**Pneumatic angular sprue gripper, size 16 x 15**

**Who needs it and why**
- Builders of take-out robots for injection moulding machines fit it to the robot's wrist. It enters the open mould, grips the sprue, pulls the runner out and drops it.

**Grip and motion**
- Size class 16 x 15: 16 mm bore, 15 mm stroke, double acting.
- Sprues of 4 to 12 mm, centred 30 mm from the jaw pivots, or a 5 mm runner lying across the jaws.
- Rated 3 N m per jaw at 6 bar on a 5 mm sprue, before friction, as customers compare it.
- Payload 0.2 kg.
- Jaw tips open at least 20 mm and reach at least 30 mm beyond the housing.
- Piston speed up to 500 mm/s.
- Must reopen under air after closing on nothing.

**Size and mass**
- At most 185 mm long, 65 mm wide and 32 mm thick, in any jaw position.
- At most 450 g.

**Surroundings and duty**
- Filtered, unlubricated air at 2 to 6 bar.
- Up to 60 °C, with condensation from chilled moulds.
- Two million cycles without regreasing.
- Works inside the robot's guard.

**Must fit**
- Robot bracket: four M4 screws, 31.5 x 16 mm, from either broad face; or two M4, 29 mm apart, in the rear.
- Accessory bracket near the jaws: four M4 screws, 29 x 15 mm.
- M5 air fittings.
- The customer's round 4 mm magnetic switches.

**Business**
- 3,000 a year.
- Factory cost at most EUR 60, for a selling price near EUR 110.

## Design

**What the air gives and the jaws take**

1. **Thrust.** A 16 mm piston has 201 mm² of area. At 6 bar it pushes with 0.6 x 201 = 121 N, or 60.3 N per jaw. With a 6 mm rod it pulls with 0.6 x 173 = 104 N. For 3 N m, the piston must travel about 50 mm per radian of jaw rotation.

2. **The hardest case is closing on nothing.** A sprue stops the jaws early. Without one, they close pad against pad, where the leverage is highest. That case sizes pins, links and jaws.

**Getting 3 N m from 60 N**

3. **Toggle, not cam slots.** Each jaw opens 17 degrees (0.297 rad), which gives 25 mm between the tip crests. Cam slots with a constant ratio, using 12.2 mm of stroke and keeping the rest for wear, give 12.2 / 0.297 = 41 mm per radian, or 2.5 N m. A toggle gains leverage as it closes. The piston lifts a cross block, and two pairs of 14 mm links spread the jaw tails. On a 5 mm sprue, at 7.3 mm of stroke, the ratio is 49 mm per radian: 60.3 N x 49 mm = 2.95 N m. Seated between two tooth crests, the sprue lets the piston reach 7.6 mm: 60.3 N x 50.6 mm = 3.05 N m.

4. **Stop short of dead centre.** The tips meet after 12.2 mm, with the links 20 degrees short of a straight line. Each pair then carries 60.3 / sin 20° = 176 N. Play and wear let the piston go further. At the full 15 mm, the cross pins are still 1.96 mm below the shut tail pins. The link force is then at most 60.3 x 14 / 1.96 = 430 N, reached with 0.7 mm of play at each tail. With a friction coefficient of 0.1, the 4 mm pins hold a link only within 2 x 0.1 x 2 / 14, or 1.6 degrees, of straight. The gripper therefore reopens. The price is that it lets go when the air fails. Whether the buyer allows that is still to be asked; if not, the closing line needs a pilot-operated check valve.

5. **Pivot load.** The 430 N acts 26 mm from the pivot and gives 11.2 N m. The tips push back with 11.2 / 0.0423 = 265 N in the same direction, so each pivot carries about 700 N. A 7.46 mm case-hardened pin bears that at about 7 MPa in the jaw.

**Housing the toggle**

6. **Two plates on a front cover.** A milled one-piece fork would enclose the links and need a deep 18 mm slot. Two identical 2.5 mm steel plates leave one side open until the links are clipped. They are blanked, 6,000 a year from one tool. The cover, two pivot pins and a spacer set the 18 mm gap.

7. **Extruded aluminium body.** It holds about 37 cm³ of metal: roughly 100 g in aluminium, 290 g in steel. Steel would break the mass limit. The extrusion brings the switch slots with it, so the outside needs no milling, which serves the cost target. The bore is honed and hard anodised.

8. **Ports the seal never touches.** Both bore ends widen to 17 mm, and the 2 mm port drillings open there. The piston seal slides past the rear one on assembly without being cut. At 500 mm/s, 100 cm³/s passes the rear 3.1 mm² drilling at about 32 m/s.

**Jaws that grip at the tip**

9. **One casting, used twice.** A jaw fits a block of 28 x 72 x 23 mm, which is 364 g of steel for a part of about 47 g. Milling would waste most of it. Investment casting in 42CrMo4 forms pad, teeth and rib together. The bosses are then faced, the bores drilled, and the jaw hardened and honed.

10. **Pads lean back 0.6 degrees toward the root.** The tips therefore meet first in spite of casting scatter. Teeth 0.8 mm deep hold the sprue, and a 3.7 mm round groove seats a cross runner.

**Sliding and sealing**

11. **Piston group.** An aluminium piston and magnet holder are clamped on a stainless rod, with the magnet ring held loosely between them. The rod runs in a 16 mm long oil-filled bronze bush. Rubber bumpers limit the stroke to 15 mm; on closing, the jaws normally stop it first.

12. **Hard pins in long bores.** Link pins turn in 10 mm wide bores in the block and jaws, not in the 1.5 mm links. They are pressed into one link and clipped outside the other.

**Making**
- Extruded, then machined: body.
- Investment cast, then machined: jaws.
- Milled: front cover; cross block, then hardened.
- Turned: rear cap, piston, magnet holder, rod, pivot pins, spacer.
- Stamped: plates and links. The links' holes are honed after hardening.
- Cold headed, hardened and ground: link pins, 12,000 a year.
- Bought: bush, nitrile seals, PTFE guide band, magnet, bumpers, circlip, clips, screws, port plugs.
- Supplied by the user: M5 fittings, tube, valve and switches. Switch cables run along the slots.

**Assembly and service**
1. Press the bush into the cover, add the rod seal and O-ring, and screw the cover to the body.
2. Build the piston on its rod, grease it and push it in from the rear. Fit cap and circlip.
3. Screw the cross block to the rod, then add the front links with their pins.
4. Fit the near plate with pivots and spacer, and lay the gripper on it.
5. Add the jaws, rear links and clips, then the far plate.
6. Use medium threadlocker on the screws and the piston's thread. The rod seal can be changed from the cover's outer face once the cross block is off and the piston and rod are drawn out to the rear.

**Check against the brief**
- Bore, stroke, double action: met, 16 mm and 15 mm, of which 12.2 mm closes the jaws.
- Rating: met, 3.05 N m before friction with the sprue between two crests. Seals and pins leave an estimated 2.6 N m, to be tested.
- Sprues: met for size. Fully open, the pads are about 18 mm apart at 30 mm from the pivots, so 12 mm enters.
- Cross runner: met; 5 mm rests on the groove's edges.
- Payload: to be tested. At 2 bar on a 12 mm sprue, each pad presses with about 21 N before friction, but slopes outward to the tip by about 11 degrees. A friction coefficient of 0.2, or 11.3 degrees, only just stops the sprue sliding out, so holding 2 N of weight in that direction depends on the teeth biting; if they don't, their 0.3 mm lands must be narrower. A sprue that lies along the teeth also sinks between two crests 2.05 mm apart, and the outer one takes 9.8 degrees off the slope. At the same friction, the pads then hold about 2 x 21 x (0.2 - 0.02) = 7.6 N. Off-centre runners, extraction pull and robot acceleration are to be tested.
- Tip opening and reach: met, 25 mm and 36 mm against 20 and 30 mm.
- Speed: to be tested with the customer's fittings.
- Reopening: met by geometry, with the links 8 degrees short of straight at full stroke, against 1.6; to be tested at 2 bar.
- Size: met, within 185 x 65 x 32 mm. It is 168 mm long at most, with the jaws partly open, 58.2 mm wide with them shut, and 27.4 mm thick over the pivot screws.
- Mass: the first estimate was 345 g; the pieces as drawn come to about 396 g. Met against 450 g, to be weighed.
- Unlubricated air at 2 to 6 bar, 60 °C, condensation, two million cycles: to be tested. Nitrile, grease and coatings serve these, but the honed steel bores rely on grease alone; if those rust, they need nickel after honing.
- Mounting, accessory, port and switch interfaces: met, with M4 threads at 31.5 x 16, 29 and 29 x 15 mm, M5 ports and 4.2 mm slots. Whether the magnet trips the switches is to be tested. Accessory screws must end within 0.5 mm of the plate's inner face, or they can reach the link pins.
- Guarding: the exposed tails can pinch, so the robot's guard is needed.
- Cost: not costed; quotes must show EUR 60 or less before release. The extrusion, the shared jaw casting and the shared plate blank serve it.
- Known weak spot: play and wear raise the link force from 176 N toward 430 N. The peak stress in the jaw is then an estimated 300 to 350 MPa, to be set against the casting's fatigue strength, with the impact at 500 mm/s added, and tested.

design.py (build123d, millimetres) builds the pieces and their assembly, and ends with product, the parts list, where each made piece names the folder of its shop programs. Its other words: bodies: what moves as one, the first standing still; joins: how the copies of a body hold; joints: a tree, each at 0 in the pose drawn; loose: taken away before the rest moves; flexible: thin and springy; stops: copies that meet at the end of a range; loops: pins that close a linkage; order: each copy with the way it comes from, and how far; show: about six seconds of the product at work; stands: false if it is held, hung or bolted down; mounted: what a wall, door or bench holds; part_of: the larger machine; yearly: how many are made in a year; spec: the ratings, loads, sizes and flows of such a product; drives: what moves each axis; tools: tool points with their payload.

FILE: design.py
"""Pneumatic angular sprue gripper, bore 16, stroke 15, double acting.

The piston lifts a cross block, two pairs of links spread the jaws' tails, and the pads close.
"""
from math import asin, cos, degrees, radians, sin, sqrt, tan

from build123d import *


# Threads: ISO 261, coarse
PITCH = {3: 0.5, 4: 0.7, 5: 0.8, 6: 1.0}
DRILL_POINT = 140
MOUTH = 0.3  # chamfer at tapped and reamed mouths
EDGE = 0.3  # broken edge
LEAD_IN = 0.5  # chamfer on spigots and seats
RUN = 0.04  # running play, off the shaft
SLIP = 0.08  # play of spigots, off the shaft; anodising takes 0.03 of it

# Body
BODY_W, BODY_T, BODY_L, BODY_R = 38, 23, 67, 1
BORE, STROKE = 16, 15
BARREL_Z = (20, 47)  # the honed length of the bore
SEAT_D = 17  # both ends of the bore: the ports open here, where the piston's seal passes without touching
SEAL_LEAD, SEAL_LEAD_ANGLE = 1, 30  # cones into the seats and into the barrel
CHANNEL_W, CHANNEL_DEPTH = 10, 0.5  # along each narrow face
SLOT_SPAN, SLOT_MOUTH = 21.5, 3
SLOT_D, SLOT_SUNK = 4.2, 2.8  # C-slot for round 4 mm cylinder switches, its inside
PORT_M, PORT_DEPTH, PORT_Z = 5, 5.5, (17.5, 49.5)  # ISO 16030 M5 ports: close, open
PORT_DRILL = 2
MOUNT_M, MOUNT_SPAN, MOUNT_Z, MOUNT_MOUTH = 4, 31.5, (25, 41), 0.5
MOUNT_DEPTH = 8  # tapped from both faces
END_SPAN = 29  # tapped holes in both end faces
REAR_M, REAR_DEPTH = 4, 8
TIE_M, TIE_L, TIE_DEPTH = 3, 12, 7.5  # the screws of the front cover and of the rod
RECESS_D, RECESS_DEPTH = 19, 4.6  # for the flange of the rear cap
CIRCLIP_D, CIRCLIP_GROOVE, CIRCLIP_T, CIRCLIP_Z = 20, 1.1, 1, 1.5  # DIN 472, 19 x 1

# Front cover and rear cap
COVER_T, COVER_H = 18, 10
SPIGOT_L = 16
TIE_HOLE, TIE_SEAT_D, TIE_SEAT_DEPTH = 3.4, 6, 4
BUSH_D, BUSH_L = 10, 16  # sintered bush, s7 in an H7 seat
GLAND_D, GLAND_L, GLAND_RIM = 9, 3.4, 1  # the rod seal is folded in from the outer face
ROD_HOLE = 7.5  # holds grease between bush and seal
ROD_SEAL_L, WIPER_L, LIP = 3, 1, 0.15
RING_BORE, RING_CORD, RING_ROOT, RING_GROOVE = 14.5, 1.5, 14.6, 2  # static O-rings, squeezed 20%
RING_BACK = 3.5  # from the inner face of cover or cap to its O-ring
CAP_D, CAP_L, CAP_FLANGE = 18.8, 13.5, 2
CAP_POCKET_D, CAP_POCKET_DEPTH = 7.5, 10  # clears the head of the bumper's peg and lightens the cap

# Piston and rod
PISTON_D, PISTON_L = 15.8, 10
BAND_ROOT, BAND_W, BAND_GROOVE, BAND_AT = 14, 2.9, 3, 3.7
SEAL_ROOT, SEAL_W, SEAL_WAIST, SEAL_GROOVE, SEAL_AT = 11, 1.4, 0.8, 1.7, 7.5
MAGNET_D, MAGNET_BORE, MAGNET_L = 15, 8, 4
HUB_L = MAGNET_L + 0.2  # the piston tightens on the hub, not on the magnet
HOLDER_FLANGE, HOLDER_HUB, HOLDER_HOLE = 1.8, 7.9, 4.1
BUMPER_D, BUMPER_BORE, BUMPER_T = 11, 5.3, 2
PEG_D, PEG_HEAD_D, PEG_HEAD_H, PEG_LEAD = 5.5, 7, 1.5, 1  # the rear bumper snaps in behind the head
ROD_D = 6
NOSE_D, NOSE_AF, NOSE_L, NOSE_LEAD_ANGLE = 5.4, 4.7, 3, 15  # passes inside the seal's lips; then a cone spreads them
STUD_M, STUD_L, STUD_THREAD, STUD_RELIEF, STUD_TAP = 4, 12, 7, (3, 1.5), 7.2

# Side plates, heights from their lower edge
PLATE_L, PLATE_T, PLATE_TOP_W, PLATE_SHOULDER = 64, 2.5, 25, 50.5
PLATE_R, PLATE_FOOT_R, PLATE_EDGE_R = 3, 4.5, 1
SCREW_M, SCREW_L, SCREW_HOLE, SINK_D = 5, 10, 6.4, 10.6
SCREW_HEAD, SCREW_HEAD_H = 10, 2.8  # DIN 7991, flush with the plate
SCREW_MOUTH = 0.5  # in cover and spacer: clears the foot of the head, so that it clamps the plate
SCREW_SPAN, SCREW_AT, SPACER_AT = 16, 6.5, 45
SPARE_M, SPARE_SPAN, SPARE_AT = 4, 29, (17.5, 32.5)
PIVOT_SPAN, PIVOT_AT = 13, 57
PIVOT_D, PIVOT_END_D, PIVOT_END_L = 7.5, 6, 2.3  # the pin's shoulders bear on the plates outside their lead-ins
GREASE_GROOVE = (6.9, 3)  # round the middle of each pivot pin
BUTTON_M, BUTTON_L, BUTTON_TAP = 4, 6, 7
SPACER_D = 9

# Jaw, drawn shut about its pivot: x outward, z toward the tip
OPEN = 17
CREST_X = -PIVOT_SPAN / 2
TOE_IN = 0.6  # the teeth fall back toward the root, so that the tips of two castings always meet first
PAD_W, PAD_T, PAD_FROM, PAD_TO = 23, 4.3, 11.5, 43.6
PAD_TIP_R, PAD_ROOT_R, CAST_R = 5.5, 2.5, 0.8
TOOTH_PITCH, TOOTH_DEPTH, TOOTH_LAND, TEETH_ABOVE, TEETH_BELOW = 2.35, 0.8, 0.3, 10, 5
NOTCH_AT, NOTCH_D = 19, 3.7  # round groove for a runner that lies across the pad
RIB_W, RIB_KNEE, RIB_TO, RIB_TIP_H, RIB_TIP_R = 8.5, 18.5, 41.8, 2, 1
BOSS_D, BOSS_L = 11.2, 17.8
NECK_HALF = 5.5
TAIL_X, TAIL_Z, TAIL_W = 17.4, -23.9, 6
TAIL_OUTER = (5.4, 4)  # from the tail's centre line to its outer edge, at the pivot and at the eye
TAIL_INNER = (3.6, 0.8)
TAIL_ROOT_R, TAIL_FLANK_R = 4, 1.9  # blends into boss and eye: of the tail's edges, of its flanks
EYE_D, EYE_W = 8.4, 10

# Toggle
LINK_PITCH, LINK_W, LINK_T, LINK_PLAY = 14, 10.4, 1.5, 0.1
BLOCK_L, BLOCK_H = 32, 8
BLOCK_SPAN, BLOCK_PIN_AT = 21.5, 3.5  # pin holes: apart, and above the underside
HEEL_W, HEEL_H, HEEL_R = 5, 1, 0.5  # under each pin hole: the wall that closing loads is as thick as the one above
SOCKET_DEPTH, SOCKET_PLAY, SOCKET_R = 2.5, 0.1, 1.4  # takes the rod's nose: its floor fixes the block's height
PIN_D, PIN_L, PIN_HEAD_D, PIN_HEAD_H = 4, 15.1, 6.5, 1.3
PIN_TIGHT = 0.02  # in the link under its head, so that it turns only in the long bores of block and jaw
CLIP_ROOT, CLIP_D, CLIP_T, CLIP_GROOVE = 3.2, 7, 0.6, 0.65  # DIN 6799

# Worked out
PORT_X = -BODY_W / 2 + CHANNEL_DEPTH
PIVOT_X, PIVOT_Z = PIVOT_SPAN / 2, BODY_L + PIVOT_AT
EYE_X = PIVOT_X + TAIL_X * cos(radians(OPEN)) + TAIL_Z * sin(radians(OPEN))
EYE_Z = PIVOT_Z - TAIL_X * sin(radians(OPEN)) + TAIL_Z * cos(radians(OPEN))
BLOCK_X = BLOCK_SPAN / 2
BLOCK_Z = EYE_Z - sqrt(LINK_PITCH**2 - (EYE_X - BLOCK_X) ** 2)
# The tips meet after 12.2 of the 15 mm, with the links 20 degrees short of a straight line. At 6 bar, play and the jaws' spring
# let the piston go on to 12.7, where it stalls with 195 N in each pair of links. The rest of the stroke is reserve: 0.7 of play,
# tolerance and wear at each tail in all. The front bumper stops the piston 2 before the links line up.
SHUT = PIVOT_Z + TAIL_Z - sqrt(LINK_PITCH**2 - (PIVOT_X + TAIL_X - BLOCK_X) ** 2) - BLOCK_Z
LINK_SWING = degrees(asin((PIVOT_X + TAIL_X - BLOCK_X) / LINK_PITCH) - asin((EYE_X - BLOCK_X) / LINK_PITCH))
LINK_OUT = EYE_W / 2 + LINK_PLAY + LINK_T
CLIP_AT = 2 * (LINK_OUT + LINK_PLAY)
PISTON_Z = CIRCLIP_Z + CIRCLIP_T + CAP_L + BUMPER_T
SHOULDER_Z = PISTON_Z + PISTON_L + HUB_L + HOLDER_FLANGE
SOCKET_Z = BLOCK_Z - BLOCK_PIN_AT + SOCKET_DEPTH
ROD_L = SOCKET_Z - SHOULDER_Z
NOSE_LEAD = (ROD_D - RUN - NOSE_D) / 2 / tan(radians(NOSE_LEAD_ANGLE))
BARREL_LEAD = (SEAT_D - BORE) / 2 / tan(radians(SEAL_LEAD_ANGLE))
SINK_SPOTS = [(-SCREW_SPAN / 2, SCREW_AT), (SCREW_SPAN / 2, SCREW_AT), (0, SPACER_AT)]
PIVOT_SPOTS = [(-PIVOT_X, PIVOT_AT), (PIVOT_X, PIVOT_AT)]
SPARE_SPOTS = [(side * SPARE_SPAN / 2, at) for side in (-1, 1) for at in SPARE_AT]
END_SPOTS = [(-END_SPAN / 2, 0), (END_SPAN / 2, 0)]

UP = (Align.CENTER, Align.CENTER, Align.MIN)
DOWN = (Align.CENTER, Align.CENTER, Align.MAX)


def tap_drill(m):
    return round(m - PITCH[m], 1)


def drill_depth(m, depth):
    """A blind hole is drilled three pitches deeper than its thread."""
    return depth + 3 * PITCH[m]


def drill_tip(d):
    return d / 2 / tan(radians(DRILL_POINT / 2))


def half_section(*corners):
    """Half the section of a round piece about z, from corners (radius, z)."""
    with BuildSketch(Plane.XZ) as section:
        Polygon(*corners, align=None)
    return section.sketch


def groove(root, width, middle):
    """The section of an outside groove."""
    low, high = middle - width / 2, middle + width / 2
    return half_section((root / 2, low), (BORE, low), (BORE, high), (root / 2, high))


def blind_thread(m, depth):
    """The room of a tapped blind hole, from z = 0 down."""
    core, floor = tap_drill(m), -drill_depth(m, depth)
    with BuildPart() as hole:
        revolve(half_section((0, 0), (0, floor - drill_tip(core)), (core / 2, floor), (core / 2, -depth),
                             (m / 2, -depth), (m / 2, -MOUTH), (m / 2 + MOUTH, 0)), Axis.Z)
    return hole.part


def through_hole(d, length, mouth=MOUTH):
    """The room of a reamed or tapped hole with both mouths chamfered, centred on the origin."""
    r, end = d / 2, length / 2
    with BuildPart() as hole:
        revolve(half_section((0, -end), (r + mouth, -end), (r, mouth - end), (r, end - mouth), (r + mouth, end), (0, end)), Axis.Z)
    return hole.part


def body_profile():
    """The extruded section: a channel in each narrow face, two switch slots in each broad one."""
    with BuildSketch() as profile:
        RectangleRounded(BODY_W, BODY_T, BODY_R)
        with GridLocations(BODY_W, 0, 2, 1):
            Rectangle(2 * CHANNEL_DEPTH, CHANNEL_W, mode=Mode.SUBTRACT)
        with GridLocations(SLOT_SPAN, BODY_T - 2 * SLOT_SUNK, 2, 2):
            Circle(SLOT_D / 2, mode=Mode.SUBTRACT)
        with GridLocations(SLOT_SPAN, BODY_T, 2, 2):
            Rectangle(SLOT_MOUTH, 2 * SLOT_SUNK, mode=Mode.SUBTRACT)
    return profile.sketch


def make_body():
    rear_hole, tie_hole, port = blind_thread(REAR_M, REAR_DEPTH), blind_thread(TIE_M, TIE_DEPTH), blind_thread(PORT_M, PORT_DEPTH)
    bore, seat, recess, (low, high) = BORE / 2, SEAT_D / 2, RECESS_D / 2, BARREL_Z
    lead = seat + SEAL_LEAD * tan(radians(SEAL_LEAD_ANGLE))
    with BuildPart() as body:
        extrude(body_profile(), BODY_L)
        # Barrel between the seats of cap and cover, their lead-ins, recess and circlip groove
        revolve(half_section((0, 0), (recess + MOUTH, 0), (recess, MOUTH), (recess, RECESS_DEPTH), (lead, RECESS_DEPTH),
                             (seat, RECESS_DEPTH + SEAL_LEAD), (seat, low - BARREL_LEAD), (bore, low), (bore, high),
                             (seat, high + BARREL_LEAD), (seat, BODY_L - SEAL_LEAD), (lead, BODY_L), (0, BODY_L)),
                Axis.Z, mode=Mode.SUBTRACT)
        with Locations((0, 0, CIRCLIP_Z)):
            Cylinder(CIRCLIP_D / 2, CIRCLIP_GROOVE, align=UP, mode=Mode.SUBTRACT)
        # Tapped holes in the end faces
        with Locations(Rot(180, 0, 0)), Locations(*END_SPOTS):
            add(rear_hole, mode=Mode.SUBTRACT)
        with Locations((0, 0, BODY_L)), Locations(*END_SPOTS):
            add(tie_hole, mode=Mode.SUBTRACT)
        # Ports, each with a drilling into its chamber
        with Locations(*[Pos(PORT_X, 0, z) * Rot(0, -90, 0) for z in PORT_Z]):
            add(port, mode=Mode.SUBTRACT)
            Cylinder(PORT_DRILL / 2, -PORT_X, align=DOWN, mode=Mode.SUBTRACT)
        # Mounting holes
        with PolarLocations(0, 2), Locations(Plane.XZ.offset(BODY_T / 2)):
            with Locations(*[(side * MOUNT_SPAN / 2, z) for side in (-1, 1) for z in MOUNT_Z]):
                Hole(tap_drill(MOUNT_M) / 2)
                CounterSinkHole(MOUNT_M / 2, MOUNT_M / 2 + MOUNT_MOUTH, MOUNT_DEPTH, 90)
    return body.part


def make_front_cover():
    screw_hole = through_hole(SCREW_M, COVER_T, SCREW_MOUTH)
    seat_top = BUSH_L - SPIGOT_L
    with BuildPart() as cover:
        Box(BODY_W, COVER_T, COVER_H, align=UP)
        # Spigot with its O-ring groove
        Cylinder((SEAT_D - SLIP) / 2, SPIGOT_L, align=DOWN)
        chamfer(cover.edges().sort_by(Axis.Z)[0], LEAD_IN)
        revolve(groove(RING_ROOT, RING_GROOVE, RING_BACK - SPIGOT_L), Axis.Z, mode=Mode.SUBTRACT)
        # Bush seat, rod hole and seal gland
        revolve(half_section((0, -SPIGOT_L), (BUSH_D / 2 + MOUTH, -SPIGOT_L), (BUSH_D / 2, MOUTH - SPIGOT_L), (BUSH_D / 2, seat_top),
                             (ROD_HOLE / 2, seat_top), (ROD_HOLE / 2, COVER_H - MOUTH), (ROD_HOLE / 2 + MOUTH, COVER_H), (0, COVER_H)),
                Axis.Z, mode=Mode.SUBTRACT)
        with Locations((0, 0, COVER_H - GLAND_RIM)):
            Cylinder(GLAND_D / 2, GLAND_L, align=DOWN, mode=Mode.SUBTRACT)
        with Locations((0, 0, COVER_H)), Locations(*END_SPOTS):
            CounterBoreHole(TIE_HOLE / 2, TIE_SEAT_D / 2, TIE_SEAT_DEPTH)
        with Locations(Plane.XZ), Locations(*SINK_SPOTS[:2]):
            add(screw_hole, mode=Mode.SUBTRACT)
    return cover.part


def make_rear_cap():
    flange, spigot = CAP_D / 2, (SEAT_D - SLIP) / 2
    with BuildPart() as cap:
        revolve(half_section((0, 0), (flange - EDGE, 0), (flange, EDGE), (flange, CAP_FLANGE), (spigot, CAP_FLANGE),
                             (spigot, CAP_L - LEAD_IN), (spigot - LEAD_IN, CAP_L), (0, CAP_L)), Axis.Z)
        revolve(groove(RING_ROOT, RING_GROOVE, CAP_L - RING_BACK), Axis.Z, mode=Mode.SUBTRACT)
        with Locations((0, 0, CAP_L)):
            Hole(CAP_POCKET_D / 2, CAP_POCKET_DEPTH)
    return cap.part


def make_piston():
    stud_hole = blind_thread(STUD_M, STUD_TAP)
    with BuildPart() as piston:
        Cylinder(PISTON_D / 2, PISTON_L, align=UP)
        chamfer(piston.edges().filter_by(GeomType.CIRCLE), EDGE)
        # Headed peg for the rear bumper
        Cylinder(PEG_HEAD_D / 2, BUMPER_T + PEG_HEAD_H, align=DOWN)
        chamfer(piston.edges().sort_by(Axis.Z)[0], PEG_LEAD)
        revolve(groove(PEG_D, BUMPER_T, -BUMPER_T / 2), Axis.Z, mode=Mode.SUBTRACT)
        revolve(groove(BAND_ROOT, BAND_GROOVE, BAND_AT), Axis.Z, mode=Mode.SUBTRACT)
        revolve(groove(SEAL_ROOT, SEAL_GROOVE, SEAL_AT), Axis.Z, mode=Mode.SUBTRACT)
        # The hole is blind, so no air passes along the thread.
        with Locations((0, 0, PISTON_L)):
            add(stud_hole, mode=Mode.SUBTRACT)
    return piston.part


def make_magnet_holder():
    hole, hub, rim, top = HOLDER_HOLE / 2, HOLDER_HUB / 2, PISTON_D / 2, HUB_L + HOLDER_FLANGE
    with BuildPart() as holder:
        revolve(half_section((hole, 0), (hub - EDGE, 0), (hub, EDGE), (hub, HUB_L), (rim, HUB_L),
                             (rim, top - EDGE), (rim - EDGE, top), (hole, top)), Axis.Z)
    return holder.part


def make_piston_rod():
    screw_hole, (relief_d, relief_l) = blind_thread(TIE_M, TIE_DEPTH), STUD_RELIEF
    journal, nose, neck = (ROD_D - RUN) / 2, NOSE_D / 2, ROD_L - NOSE_L
    with BuildPart() as rod:
        # Journal, lead-in cone and nose
        revolve(half_section((0, 0), (journal, 0), (journal, neck - NOSE_LEAD), (nose, neck), (nose, ROD_L - EDGE),
                             (nose - EDGE, ROD_L), (0, ROD_L)), Axis.Z)
        # Stud for the piston, with its thread relief
        Cylinder(STUD_M / 2, STUD_L, align=DOWN)
        chamfer(rod.edges().sort_by(Axis.Z)[0], LEAD_IN)
        revolve(groove(relief_d, relief_l, STUD_THREAD - STUD_L + relief_l / 2), Axis.Z, mode=Mode.SUBTRACT)
        # Tapped end and two flats
        with Locations((0, 0, ROD_L)):
            add(screw_hole, mode=Mode.SUBTRACT)
            with GridLocations(0, NOSE_AF + ROD_D, 1, 2):
                Box(ROD_D, ROD_D, NOSE_L, align=DOWN, mode=Mode.SUBTRACT)
    return rod.part


def make_cross_block():
    pin_hole = through_hole(PIN_D, EYE_W)
    with BuildPart() as block:
        Box(BLOCK_L, EYE_W, BLOCK_H, align=UP)
        # Socket for the rod's nose, and the hole for its screw
        with BuildSketch():
            RectangleRounded(NOSE_D + SOCKET_PLAY, NOSE_AF + SOCKET_PLAY, SOCKET_R)
        extrude(amount=SOCKET_DEPTH, mode=Mode.SUBTRACT)
        chamfer(block.faces().sort_by(Axis.Z)[0].inner_wires().edges(), MOUTH)
        Hole(TIE_HOLE / 2)
        # Heels, with rounded roots, and the pin holes above them
        with GridLocations(BLOCK_SPAN, 0, 2, 1):
            Box(HEEL_W, EYE_W, HEEL_H, align=DOWN)
        fillet(block.edges().filter_by(Axis.Y).group_by(Axis.Z)[1].sort_by(Axis.X)[1:-1], HEEL_R)
        with Locations(Plane.XZ), Locations((-BLOCK_X, BLOCK_PIN_AT), (BLOCK_X, BLOCK_PIN_AT)):
            add(pin_hole, mode=Mode.SUBTRACT)
    return block.part


def make_link():
    with BuildPart() as link:
        with BuildSketch():
            SlotCenterToCenter(LINK_PITCH, LINK_W)
        extrude(amount=LINK_T)
        with Locations((0, 0, LINK_T)), GridLocations(LINK_PITCH, 0, 2, 1):
            CounterSinkHole(PIN_D / 2, PIN_D / 2 + MOUTH, counter_sink_angle=90)
    return link.part


def make_link_pin():
    with BuildPart() as pin:
        Cylinder((PIN_D - RUN) / 2, PIN_L, align=DOWN)
        chamfer(pin.edges().sort_by(Axis.Z)[0], EDGE)
        Cylinder((PIN_D + PIN_TIGHT) / 2, LINK_T, align=DOWN)
        Cylinder(PIN_HEAD_D / 2, PIN_HEAD_H, align=UP)
        chamfer(pin.edges().sort_by(Axis.Z)[-1], EDGE)
        revolve(groove(CLIP_ROOT, CLIP_GROOVE, -CLIP_AT - CLIP_GROOVE / 2), Axis.Z, mode=Mode.SUBTRACT)
    return pin.part


def plate_corners():
    """The corners of the plate's outline: x, y and radius."""
    right = [(BODY_W / 2, 0, PLATE_FOOT_R), (BODY_W / 2, PLATE_SHOULDER, PLATE_R), (PLATE_TOP_W / 2, PLATE_L, PLATE_R)]
    return right + [(-x, y, r) for x, y, r in reversed(right)]


def make_side_plate():
    with BuildPart() as plate:
        with BuildSketch() as outline:
            Polygon(*[(x, y) for x, y, _ in plate_corners()], align=None)
            for x, y, radius in plate_corners():
                fillet(outline.vertices().sort_by_distance((x, y))[0], radius)
        extrude(amount=PLATE_T)
        fillet(plate.edges().group_by(Axis.Z)[-1], PLATE_EDGE_R)
        with Locations((0, 0, PLATE_T)):
            with Locations(*SINK_SPOTS):
                CounterSinkHole(SCREW_HOLE / 2, SINK_D / 2, counter_sink_angle=90)  # for DIN 7991 heads
            with Locations(*SPARE_SPOTS):
                CounterSinkHole(SPARE_M / 2, SPARE_M / 2 + MOUTH, counter_sink_angle=90)
        # The pivot pins are led in from the inner face.
        with Locations(*PIVOT_SPOTS), Locations(Plane.YX):
            CounterSinkHole(PIVOT_END_D / 2, PIVOT_END_D / 2 + MOUTH, counter_sink_angle=90)
    return plate.part


def jaw_rib():
    """The neck, upright when the jaw is open, and the rib that runs on from it up the pad's back."""
    back = CREST_X + PAD_T
    foot_x, foot_z = NECK_HALF * cos(radians(OPEN)), NECK_HALF * sin(radians(OPEN))
    knee_x = foot_x - (RIB_KNEE - foot_z) * tan(radians(OPEN))
    teeth_from = NOTCH_AT - NOTCH_D / 2 - TEETH_BELOW * TOOTH_PITCH
    with BuildPart() as rib:
        with BuildSketch(Plane.XZ) as side:
            Polygon((-NECK_HALF, 0), (foot_x, foot_z), (knee_x, RIB_KNEE), (back + RIB_TIP_H, RIB_TO), (CREST_X, RIB_TO),
                    (CREST_X, teeth_from + TOOTH_PITCH / 2), (-NECK_HALF, teeth_from + TOOTH_PITCH / 2), align=None)
            fillet(side.vertices().group_by(Axis.Y)[-1].sort_by(Axis.X)[-1], RIB_TIP_R)
        extrude(amount=RIB_W / 2, both=True)
        flanks = rib.faces().filter_by(Axis.Y).edges()
        fillet([e for e in flanks if e.center().X > CREST_X + PAD_T / 2 and e.center().Z > foot_z], CAST_R)
    return rib.part


def tail_flanks():
    """The room on both sides of the tail, rounded toward boss and eye."""
    run_out = 0.02
    with BuildPart() as room:
        with BuildSketch(Plane.XZ.offset(TAIL_W / 2)):
            Circle(PLATE_L)
            Circle(BOSS_D / 2 - run_out, mode=Mode.SUBTRACT)
            with Locations((TAIL_X, TAIL_Z)):
                Circle(EYE_D / 2 - run_out, mode=Mode.SUBTRACT)
        extrude(amount=EYE_W)
        fillet(room.faces().sort_by(Axis.Y)[-1].inner_wires().edges(), TAIL_FLANK_R)
        mirror(about=Plane.XZ)
    return room.part


def jaw_tail():
    flanks, eye = tail_flanks(), Vector(TAIL_X, TAIL_Z)
    out = Vector(-TAIL_Z, TAIL_X).normalized()
    with BuildPart() as tail:
        with BuildSketch(Plane.XZ) as side:
            Circle(BOSS_D / 2)
            with Locations(eye):
                Circle(EYE_D / 2)
            Polygon(-out * TAIL_INNER[0], eye - out * TAIL_INNER[1], eye + out * TAIL_OUTER[1], out * TAIL_OUTER[0], align=None)
            fillet(side.edges().filter_by(GeomType.LINE).vertices(), TAIL_ROOT_R)
        extrude(amount=EYE_W / 2, both=True)
        add(flanks, mode=Mode.SUBTRACT)
    return tail.part


def make_jaw():
    rib, tail = jaw_rib(), jaw_tail()
    pivot_hole, pin_hole = through_hole(PIVOT_D, BOSS_L, LEAD_IN), through_hole(PIN_D, EYE_W)
    back, gap = CREST_X + PAD_T, TOOTH_PITCH - TOOTH_LAND
    first = NOTCH_D / 2 + TOOTH_LAND + gap / 2
    gaps = [NOTCH_AT + way * (first + k * TOOTH_PITCH) for way, count in ((1, TEETH_ABOVE), (-1, TEETH_BELOW)) for k in range(count)]
    tip = max(gaps) - gap / 2
    with BuildPart() as jaw:
        # Pad
        with BuildSketch(Plane.YZ.offset(CREST_X)) as pad:
            with Locations((0, PAD_FROM)):
                Rectangle(PAD_W, PAD_TO - PAD_FROM, align=(Align.CENTER, Align.MIN))
            fillet(pad.vertices().group_by(Axis.Y)[-1], PAD_TIP_R)
            fillet(pad.vertices().group_by(Axis.Y)[0], PAD_ROOT_R)
        extrude(amount=PAD_T)
        fillet(jaw.edges().group_by(Axis.X)[-1], CAST_R)
        # Rib, blended into the pad
        add(rib)
        fillet([e for e in jaw.edges(Select.NEW) if abs(e.center().X - back) < 0.01], CAST_R)
        # Teeth and runner groove, leaning about the tip's crest
        with BuildSketch(Plane.XZ), Locations(Location((CREST_X, tip), TOE_IN)):
            Rectangle(TOOTH_DEPTH, tip, align=Align.MAX)
            Rectangle(TOOTH_DEPTH, TOOTH_PITCH, align=(Align.MAX, Align.MIN))
            with Locations(*[(0, z - tip) for z in gaps]):
                Polygon((0, -gap / 2), (TOOTH_DEPTH, -TOOTH_LAND / 2), (TOOTH_DEPTH, TOOTH_LAND / 2), (0, gap / 2), align=None)
            with Locations((0, gap / 2)):
                Rectangle(TOOTH_DEPTH, TOOTH_PITCH, align=Align.MIN)
            with Locations((0, NOTCH_AT - tip)):
                Circle(NOTCH_D / 2)
        extrude(amount=PAD_W, both=True, mode=Mode.SUBTRACT)
        # Tail, pivot boss and eye
        add(tail)
        with Locations(Plane.XZ):
            Cylinder(BOSS_D / 2, BOSS_L)
            add(pivot_hole, mode=Mode.SUBTRACT)
            with Locations((TAIL_X, TAIL_Z)):
                Cylinder(EYE_D / 2, EYE_W)
                add(pin_hole, mode=Mode.SUBTRACT)
    return jaw.part


def make_pivot_pin():
    end = COVER_T / 2 + PIVOT_END_L
    with BuildPart() as pin:
        Cylinder((PIVOT_END_D - RUN) / 2, 2 * end)
        chamfer(pin.edges().filter_by(GeomType.CIRCLE), EDGE)
        Cylinder((PIVOT_D - RUN) / 2, COVER_T)
        revolve(groove(*GREASE_GROOVE, 0), Axis.Z, mode=Mode.SUBTRACT)
        Hole(tap_drill(BUTTON_M) / 2)
        with Locations(Pos(0, 0, end), Pos(0, 0, -end) * Rot(180, 0, 0)):
            Cylinder(BUTTON_M / 2, BUTTON_TAP, align=DOWN, mode=Mode.SUBTRACT)
    return pin.part


def make_spacer():
    thread = through_hole(SCREW_M, COVER_T, SCREW_MOUTH)
    with BuildPart() as spacer:
        Cylinder(SPACER_D / 2, COVER_T)
        chamfer(spacer.edges().filter_by(GeomType.CIRCLE), EDGE)
        add(thread, mode=Mode.SUBTRACT)
    return spacer.part


# Bought parts


def ring(outside, bore, length):
    with BuildPart() as tube:
        Cylinder(outside / 2, length, align=UP)
        Hole(bore / 2)
    return tube.part


def o_ring(bore, cord):
    with BuildPart() as seal:
        Torus((bore + cord) / 2, cord / 2)
    return seal.part


def hexagon(across_flats, z):
    with BuildSketch(Plane.XY.offset(z)) as outline:
        RegularPolygon(across_flats / 2, 6, major_radius=False)
    return outline.sketch


def make_rod_bush():
    tight = 0.03
    with BuildPart() as bush:
        Cylinder((BUSH_D + tight) / 2, BUSH_L, align=UP)
        chamfer(bush.edges().filter_by(GeomType.CIRCLE), EDGE)
        Hole(ROD_D / 2)
    return bush.part


def make_rod_seal():
    """U-cup with a wiper lip, drawn free: its lips stand into the rod and the gland."""
    rod, gland, middle, top = ROD_D / 2, GLAND_D / 2, (ROD_D + GLAND_D) / 4, ROD_SEAL_L + WIPER_L
    with BuildPart() as seal:
        revolve(half_section((rod - LIP, 0), (middle - 2 * LIP, 0), (middle, ROD_SEAL_L / 3), (middle + 2 * LIP, 0), (gland + LIP, 0),
                             (gland + LIP, ROD_SEAL_L / 6), (gland, ROD_SEAL_L / 2), (gland, ROD_SEAL_L), (middle, ROD_SEAL_L),
                             (rod + 2 * LIP, top), (rod - LIP, top), (rod + LIP, ROD_SEAL_L), (rod + LIP, ROD_SEAL_L / 2),
                             (rod - LIP, ROD_SEAL_L / 6)), Axis.Z)
    return seal.part


def make_piston_seal():
    """Low-friction profile seal, drawn free: two beads with a waist between them stand into the groove's root and the bore."""
    span = (BORE - SEAL_ROOT) / 2 + 2 * LIP - SEAL_W
    with BuildPart() as seal:
        with BuildSketch(Plane.XZ), Locations(((BORE + SEAL_ROOT) / 4, 0)):
            Rectangle(span, SEAL_WAIST)
            with GridLocations(span, 0, 2, 1):
                Circle(SEAL_W / 2)
        revolve(axis=Axis.Z)
    return seal.part


def make_guide_band():
    split = 0.6
    with BuildPart() as band:
        Cylinder((BORE - RUN) / 2, BAND_W)
        Hole(BAND_ROOT / 2)
        Box(BORE, split, BAND_W, align=(Align.MIN, Align.CENTER, Align.CENTER), mode=Mode.SUBTRACT)
    return band.part


def make_circlip():
    width, offset, opening, lug_d, lug_hole, lug_x, lug_y = 1.8, 0.4, 7, 4.1, 2, 3.8, -6.8
    with BuildPart() as clip:
        with BuildSketch():
            Circle(CIRCLIP_D / 2)
            with Locations((0, -offset)):
                Circle(CIRCLIP_D / 2 - width, mode=Mode.SUBTRACT)
            Rectangle(opening, CIRCLIP_D, align=(Align.CENTER, Align.MAX), mode=Mode.SUBTRACT)
            with Locations((-lug_x, lug_y), (lug_x, lug_y)):
                Circle(lug_d / 2)
                Circle(lug_hole / 2, mode=Mode.SUBTRACT)
        extrude(amount=CIRCLIP_T)
    return clip.part


def make_e_clip():
    opening = 2.7
    with BuildPart() as clip:
        with BuildSketch():
            Circle(CLIP_D / 2)
            Circle(CLIP_ROOT / 2, mode=Mode.SUBTRACT)
            Rectangle(CLIP_D, opening, align=(Align.MIN, Align.CENTER), mode=Mode.SUBTRACT)
        extrude(amount=CLIP_T)
    return clip.part


def make_plate_screw():
    socket, socket_depth = 3, 2.2
    head, shank = SCREW_HEAD / 2, SCREW_M / 2
    with BuildPart() as screw:
        revolve(half_section((0, 0), (0, -SCREW_L), (shank - LEAD_IN, -SCREW_L), (shank, LEAD_IN - SCREW_L), (shank, -SCREW_HEAD_H),
                             (head, head - shank - SCREW_HEAD_H), (head, 0)), Axis.Z)
        extrude(hexagon(socket, 0), -socket_depth, mode=Mode.SUBTRACT)
    return screw.part


def make_pivot_screw():
    head, rim, crown, height, dome, socket, socket_depth = 3.8, 0.35, 1.6, 2.2, 4, 2.5, 1.5
    with BuildPart() as screw:
        with BuildSketch(Plane.XZ):
            with BuildLine():
                Polyline((crown, height), (0, height), (0, 0), (head, 0), (head, rim))
                RadiusArc((head, rim), (crown, height), -dome)
            make_face()
        revolve(axis=Axis.Z)
        Cylinder(BUTTON_M / 2, BUTTON_L, align=DOWN)
        extrude(hexagon(socket, height), -socket_depth, mode=Mode.SUBTRACT)
    return screw.part


def make_cover_screw():
    head_d, socket, socket_depth = 5.5, 2.5, 1.7
    with BuildPart() as screw:
        Cylinder(head_d / 2, TIE_M, align=UP)
        Cylinder(TIE_M / 2, TIE_L, align=DOWN)
        extrude(hexagon(socket, TIE_M), -socket_depth, mode=Mode.SUBTRACT)
    return screw.part


def make_port_plug():
    """Keeps dirt out until the M5 fittings are screwed in."""
    flange_d, flange_t, shank, length, hollow = 6, 0.7, 4.5, 4, 2.8
    with BuildPart() as plug:
        Cylinder(flange_d / 2, flange_t, align=UP)
        fillet(plug.edges().sort_by(Axis.Z)[-1], EDGE)
        Cylinder(shank / 2, length, align=DOWN)  # 0.3 tight on the crests of the thread, which is drawn plain
        chamfer(plug.edges().sort_by(Axis.Z)[0], LEAD_IN)
        with Locations((0, 0, flange_t)):
            Hole(hollow / 2, length)
    return plug.part


if __name__ == "__main__":
    side_plate, jaw, link, link_pin, pivot_pin = make_side_plate(), make_jaw(), make_link(), make_link_pin(), make_pivot_pin()
    plate_screw, pivot_screw, cover_screw = make_plate_screw(), make_pivot_screw(), make_cover_screw()
    e_clip, port_plug = make_e_clip(), make_port_plug()
    cover_ring, bumper = o_ring(RING_BORE, RING_CORD), ring(BUMPER_D, BUMPER_BORE, BUMPER_T)

    across = Rot(90, 0, 0)  # a piece's z toward the front
    halves = [Rot(0, 0, 0), Rot(0, 0, 180)]
    plates = [half * Pos(0, -COVER_T / 2, BODY_L) * across for half in halves]
    pins = [Pos(side * x, -LINK_OUT, z) * across for side in (1, -1) for x, z in ((BLOCK_X, BLOCK_Z), (EYE_X, EYE_Z))]
    links = [Plane((side * (BLOCK_X + EYE_X) / 2, y, (BLOCK_Z + EYE_Z) / 2), (side * (EYE_X - BLOCK_X), 0, EYE_Z - BLOCK_Z), (0, -1, 0)).location
             for side in (1, -1) for y in (LINK_T - LINK_OUT, LINK_OUT)]
    cap_z, spigot_z = CIRCLIP_Z + CIRCLIP_T, BODY_L - SPIGOT_L

    assembly = Compound(children=[
        Location((0, 0, 0)) * make_body(),  # Body-1
        Location((0, 0, BODY_L)) * make_front_cover(),  # Front cover-1
        Location((0, 0, spigot_z)) * make_rod_bush(),  # Rod bush-1
        Location((0, 0, BODY_L + COVER_H - GLAND_RIM - ROD_SEAL_L)) * make_rod_seal(),  # Rod seal-1
        *[Location((x, y, BODY_L + COVER_H - TIE_SEAT_DEPTH)) * cover_screw for x, y in END_SPOTS],  # Cover screw
        Location((0, 0, cap_z)) * make_rear_cap(),  # Rear cap-1
        *[Location((0, 0, z)) * cover_ring for z in (cap_z + CAP_L - RING_BACK, spigot_z + RING_BACK)],  # O-ring
        Location((0, 0, CIRCLIP_Z)) * make_circlip(),  # Circlip-1
        *[Location((PORT_X, 0, z), (0, -90, 0)) * port_plug for z in PORT_Z],  # Port plug
        Location((0, 0, PISTON_Z)) * make_piston(),  # Piston-1
        Location((0, 0, PISTON_Z + BAND_AT)) * make_guide_band(),  # Guide band-1
        Location((0, 0, PISTON_Z + SEAL_AT)) * make_piston_seal(),  # Piston seal-1
        Location((0, 0, PISTON_Z + PISTON_L)) * make_magnet_holder(),  # Magnet holder-1
        Location((0, 0, PISTON_Z + PISTON_L)) * ring(MAGNET_D, MAGNET_BORE, MAGNET_L),  # Magnet ring-1
        *[Location((0, 0, z)) * bumper for z in (PISTON_Z - BUMPER_T, SHOULDER_Z)],  # Bumper
        Location((0, 0, SHOULDER_Z)) * make_piston_rod(),  # Piston rod-1
        Location((0, 0, BLOCK_Z - BLOCK_PIN_AT)) * make_cross_block(),  # Cross block-1
        Location((0, 0, BLOCK_Z - BLOCK_PIN_AT + BLOCK_H)) * cover_screw,  # Rod screw-1
        *[place * link for place in links],  # Link
        *[place * link_pin for place in pins],  # Link pin
        *[place * Location((0, 0, -CLIP_AT - CLIP_T), (0, 0, -90)) * e_clip for place in pins],  # Pin clip
        *[half * Location((PIVOT_X, 0, PIVOT_Z), (0, OPEN, 0)) * jaw for half in halves],  # Jaw
        *[half * Location((PIVOT_X, 0, PIVOT_Z)) * across * pivot_pin for half in halves],  # Pivot pin
        Location((0, 0, BODY_L + SPACER_AT)) * across * make_spacer(),  # Spacer-1
        *[place * side_plate for place in plates],  # Side plate
        *[place * Pos(x, y, PLATE_T) * plate_screw for place in plates for x, y in SINK_SPOTS],  # Plate screw
        *[place * Pos(x, y, PLATE_T) * pivot_screw for place in plates for x, y in PIVOT_SPOTS],  # Pivot screw
    ])


def copies(piece, *numbers):
    return [f"{piece}-{n}" for n in numbers]


def put(what, way, travel):
    return {"put": what, "from": way, "travel": travel}


ABOVE, BELOW, FRONT, BEHIND, LEFT = [0, 0, 1], [0, 0, -1], [0, -1, 0], [0, 1, 0], [-1, 0, 0]
GRIP_AT = 30  # from the pivots to the sprue

product = {
    "name": "Pneumatic angular sprue gripper 16 x 15",
    "yearly": 3000,
    "pieces": {
        "Body": {"folder": "body", "material": "aluminium 6063-T6", "finish": "anodised aluminium"},
        "Front cover": {"folder": "front_cover", "material": "aluminium 6061-T6", "finish": "anodised aluminium"},
        "Rear cap": {"folder": "rear_cap", "material": "aluminium 6061-T6", "finish": "anodised aluminium"},
        "Piston": {"folder": "piston", "material": "aluminium 6061-T6", "finish": "aluminium", "threads": [
            {"male": False, "d": STUD_M, "pitch": PITCH[STUD_M], "from": [0, 0, PISTON_L], "to": [0, 0, PISTON_L - STUD_TAP]}]},
        "Magnet holder": {"folder": "magnet_holder", "material": "aluminium 6061-T6", "finish": "aluminium"},
        "Piston rod": {"folder": "piston_rod", "material": "stainless steel 304", "finish": "stainless steel", "threads": [
            {"male": True, "d": STUD_M, "pitch": PITCH[STUD_M], "from": [0, 0, STUD_THREAD - STUD_L], "to": [0, 0, -STUD_L]},
            {"male": False, "d": TIE_M, "pitch": PITCH[TIE_M], "from": [0, 0, ROD_L], "to": [0, 0, ROD_L - TIE_DEPTH]}]},
        "Cross block": {"folder": "cross_block", "material": "steel C45", "finish": "zinc steel"},
        "Link": {"folder": "link", "material": "steel C45", "finish": "nickel"},
        "Link pin": {"folder": "link_pin", "material": "case-hardening steel 16MnCr5", "finish": "blackened steel"},
        "Jaw": {"folder": "jaw", "material": "alloy steel 42CrMo4", "finish": "nickel"},
        "Pivot pin": {"folder": "pivot_pin", "material": "case-hardening steel 16MnCr5", "finish": "blackened steel"},
        "Spacer": {"folder": "spacer", "material": "free-cutting steel 11SMnPb30", "finish": "nickel"},
        "Side plate": {"folder": "side_plate", "material": "structural steel S355", "finish": "nickel"},
        "Rod bush": {"bought": "oil-filled sintered bronze bush 6 x 10 x 16", "material": "sintered bronze", "finish": "bronze"},
        "Rod seal": {"bought": "pneumatic rod seal with wiper 6 x 9 x 4, NBR, greased", "material": "rubber NBR", "finish": "black rubber"},
        "Piston seal": {"bought": "double-acting pneumatic piston seal 16 x 11 x 1.4, NBR, greased", "material": "rubber NBR",
                        "finish": "black rubber"},
        "O-ring": {"bought": "ORING 14.5x1.5", "material": "rubber NBR"},
        "Guide band": {"bought": "split piston guide ring 16 x 14 x 2.9, PTFE", "material": "PTFE", "finish": "#d8c890 plastic", "flexible": True},
        "Magnet ring": {"bought": "bonded ring magnet 15 x 8 x 4, axial", "material": "ferrite", "finish": "dark grey plastic", "grams": 2},
        "Bumper": {"bought": "rubber washer 11 x 5.3 x 2, NBR 90 Shore A", "material": "rubber NBR", "finish": "black rubber"},
        "Circlip": {"bought": "internal circlip DIN 472 19 x 1", "material": "spring steel", "finish": "nickel", "flexible": True},
        "Pin clip": {"bought": "DIN6799 3.2"},
        "Rod screw": {"bought": "ISO4762 M3x12"},
        "Cover screw": {"bought": "ISO4762 M3x12"},
        "Pivot screw": {"bought": "ISO7380 M4x6", "finish": "nickel"},
        "Plate screw": {"bought": "countersunk socket screw DIN 7991 M5 x 10", "material": "steel", "finish": "nickel", "threads": [
            {"male": True, "d": SCREW_M, "pitch": PITCH[SCREW_M], "from": [0, 0, -SCREW_HEAD_H], "to": [0, 0, -SCREW_L]}]},
        "Port plug": {"bought": "push-in dust plug for M5 ports", "material": "LDPE", "finish": "#2f7bf0 plastic"},
    },
    "bodies": {
        "frame": ["Body-1"],
        "piston": ["Piston-1", "Guide band-1", "Piston seal-1", "Magnet holder-1", "Magnet ring-1", "Bumper-1", "Bumper-2",
                   "Piston rod-1", "Cross block-1", "Rod screw-1"],
        "right link": [*copies("Link", 1, 2), *copies("Link pin", 1, 2), *copies("Pin clip", 1, 2)],
        "left link": [*copies("Link", 3, 4), *copies("Link pin", 3, 4), *copies("Pin clip", 3, 4)],
        "right jaw": ["Jaw-1"],
        "left jaw": ["Jaw-2"],
        "rear plug": ["Port plug-1"],
        "front plug": ["Port plug-2"],
    },
    "joins": [
        ["Rod bush-1", "Front cover-1", "press"],
        *[[pin, "Link-1", "press"] for pin in copies("Link pin", 1, 2)],
        *[[pin, "Link-3", "press"] for pin in copies("Link pin", 3, 4)],
        ["Bumper-1", "Piston-1", "snap"],
        # The front bumper is stretched over the rod
        ["Bumper-2", "Piston rod-1", "press"],
        # Medium-strength threadlocker in the threads, which hand tools undo
        ["Piston-1", "Piston rod-1", "glue"],
        ["Rod screw-1", "Piston rod-1", "glue"],
        *[[screw, "Body-1", "glue"] for screw in copies("Cover screw", 1, 2)],
        *[[screw, "Front cover-1", "glue"] for screw in copies("Plate screw", 1, 2, 4, 5)],
        *[[screw, "Spacer-1", "glue"] for screw in copies("Plate screw", 3, 6)],
        *[[screw, "Pivot pin-1", "glue"] for screw in copies("Pivot screw", 2, 3)],
        *[[screw, "Pivot pin-2", "glue"] for screw in copies("Pivot screw", 1, 4)],
    ],
    "joints": [
        {"name": "stroke", "type": "slide", "on": "frame", "moves": "piston", "at": [0, 0, PISTON_Z], "axis": ABOVE, "range": [0, SHUT]},
        {"name": "right toggle", "type": "hinge", "on": "piston", "moves": "right link", "at": [BLOCK_X, 0, BLOCK_Z], "axis": BEHIND,
         "range": [0, LINK_SWING]},
        {"name": "left toggle", "type": "hinge", "on": "piston", "moves": "left link", "at": [-BLOCK_X, 0, BLOCK_Z], "axis": FRONT,
         "range": [0, LINK_SWING]},
        {"name": "right pivot", "type": "hinge", "on": "frame", "moves": "right jaw", "at": [PIVOT_X, 0, PIVOT_Z], "axis": FRONT,
         "range": [0, OPEN]},
        {"name": "left pivot", "type": "hinge", "on": "frame", "moves": "left jaw", "at": [-PIVOT_X, 0, PIVOT_Z], "axis": BEHIND,
         "range": [0, OPEN]},
        # The dust plugs are pulled out before the air is connected.
        *[{"name": f"{plug} out", "type": "slide", "on": "frame", "moves": plug, "at": [PORT_X, 0, z], "axis": LEFT,
           "range": [0, PORT_DEPTH], "loose": True} for plug, z in zip(("rear plug", "front plug"), PORT_Z)],
    ],
    "loops": [
        {"between": ["right link", "right jaw"], "at": [EYE_X, 0, EYE_Z], "axis": BEHIND},
        {"between": ["left link", "left jaw"], "at": [-EYE_X, 0, EYE_Z], "axis": BEHIND},
    ],
    "stops": [
        {"joint": "stroke", "at": 0, "between": ["Bumper-1", "Rear cap-1"]},
        {"joint": "stroke", "at": SHUT, "between": ["Jaw-1", "Jaw-2"]},
    ],
    # Supply: filtered air at 2 to 6 bar from the robot's 5/2 valve; the rear port closes, the front port opens.
    # At 6 bar the piston pushes with 121 N and pulls with 104 N. Without friction a jaw gives 3 N m on a 5 mm sprue and 2.8 N m on
    # a 6 mm one; greased seals and pins leave 2.6 and 2.4 N m of that. The gripper is greased for life and needs no oil in its air.
    # The gripper has no cable or board of its own; the magnet works switches that the user puts in the slots.
    "drives": [{"joint": "stroke", "by": ["Body-1", "Piston-1"], "rated": 104, "peak": 121, "speed": 500}],
    "tools": [{"on": "Jaw-1", "payload_kg": 0.2, "at": [PIVOT_X + CREST_X * cos(radians(OPEN)) + GRIP_AT * sin(radians(OPEN)), 0,
                                                        PIVOT_Z - CREST_X * sin(radians(OPEN)) + GRIP_AT * cos(radians(OPEN))]}],
    # Lithium grease NLGI 2 goes on bore, rod, seals and all pins, and fills the cover's rod hole and the pivots' grooves.
    "order": [
        {"put": ["Body-1"]},
        {"group": "front cover", "steps": [
            {"put": ["Front cover-1"]},
            put(["Rod bush-1"], BELOW, 25),  # on a mandrel, which keeps its bore to size
            put(["Rod seal-1"], ABOVE, 10),
            put(["O-ring-2"], BELOW, 10)]},
        put(["@front cover"], ABOVE, 25),
        put(copies("Cover screw", 1, 2), ABOVE, 20),
        {"group": "piston and rod", "steps": [
            {"put": ["Piston rod-1"]},
            put(["Bumper-2"], BELOW, 20),
            put(["Magnet holder-1"], BELOW, 20),
            put(["Magnet ring-1"], BELOW, 20),
            put(["Piston-1"], BELOW, 15),
            put(["Piston seal-1"], BELOW, 15),
            put(["Guide band-1"], BELOW, 10),
            put(["Bumper-1"], BELOW, 10)]},
        put(["@piston and rod"], BELOW, 95),
        {"group": "rear cap", "steps": [{"put": ["Rear cap-1"]}, put(["O-ring-1"], ABOVE, 10)]},
        put(["@rear cap"], BELOW, 25),
        put(["Circlip-1"], BELOW, 10),
        put(["Cross block-1"], ABOVE, 15),
        put(["Rod screw-1"], ABOVE, 20),  # 1 N m; the block holds the rod by its flats
        # Each front link goes on as one with its two pins, like the connecting link of a chain.
        {"group": "right pin link", "steps": [{"put": ["Link-1"]}, put(copies("Link pin", 1, 2), FRONT, 20)]},
        put(["@right pin link"], FRONT, 20),
        {"group": "left pin link", "steps": [{"put": ["Link-3"]}, put(copies("Link pin", 3, 4), FRONT, 20)]},
        put(["@left pin link"], FRONT, 20),
        {"group": "plate and pivots", "steps": [
            {"put": ["Side plate-1"]},
            put(["Pivot pin-1"], BEHIND, 10),
            put(["Pivot screw-2"], FRONT, 15),
            put(["Pivot pin-2"], BEHIND, 10),
            put(["Pivot screw-1"], FRONT, 15),
            put(["Spacer-1"], BEHIND, 25),
            put(["Plate screw-3"], FRONT, 15)]},
        put(["@plate and pivots"], FRONT, 25),
        put(copies("Plate screw", 1, 2), FRONT, 15),
        # The gripper now lies on that plate, which backs the link pins. A jaw finds its pivot first, then its link pin.
        put(["Jaw-1"], BEHIND, 25),
        put(["Link-2"], BEHIND, 15),
        put(["Pin clip-1"], ABOVE, 6),
        put(["Pin clip-2"], ABOVE, 6),
        put(["Jaw-2"], BEHIND, 25),
        put(["Link-4"], BEHIND, 15),
        put(["Pin clip-3"], ABOVE, 6),
        put(["Pin clip-4"], ABOVE, 6),
        put(["Side plate-2"], BEHIND, 15),
        put(copies("Plate screw", 4, 5, 6), BEHIND, 15),
        put(copies("Pivot screw", 3, 4), BEHIND, 15),
        put(copies("Port plug", 1, 2), LEFT, 10),
    ],
    "show": [
        {"move": {"stroke": 7.3}, "seconds": 0.7},
        {"move": {"stroke": 7.3}, "seconds": 0.7},
        {"move": {"stroke": 0}, "seconds": 0.6},
        {"move": {"stroke": SHUT}, "seconds": 1.2},
        {"move": {"stroke": SHUT}, "seconds": 0.6},
        {"move": {"stroke": 0}, "seconds": 1.2},
        {"move": {"stroke": SHUT}, "seconds": 0.5},
        {"move": {"stroke": 0}, "seconds": 0.5},
    ],
    # Jaws and tails can pinch: the gripper works inside the robot's guard.
    "stands": False,
    "mounted": ["Body-1"],
    "part_of": "take-out robot of an injection moulding machine",
    "spec": {
        "grams": 396,
        "size": [None, None, 168],
        "mates": [["Body-1", "M5"], ["Body-1", "M4"]],
        "work": [{"drive": "stroke", "by": "fluid", "out": "right pivot", "travel": OPEN, "newtons": 3000, "rated": 121}],
        "loads": [{"in": "Body-1", "bar": 6}, {"joint": "stroke", "newtons": 121}],
        # Each port fills and vents its own chamber; "out" is that chamber
        "flows": [{"of": "air", "bar": 6, "in": [PORT_X + PORT_DEPTH, 0, z], "out": [-(BORE + BUMPER_D) / 4, 0, z], "bore": 1.5} for z in PORT_Z],
    },
}
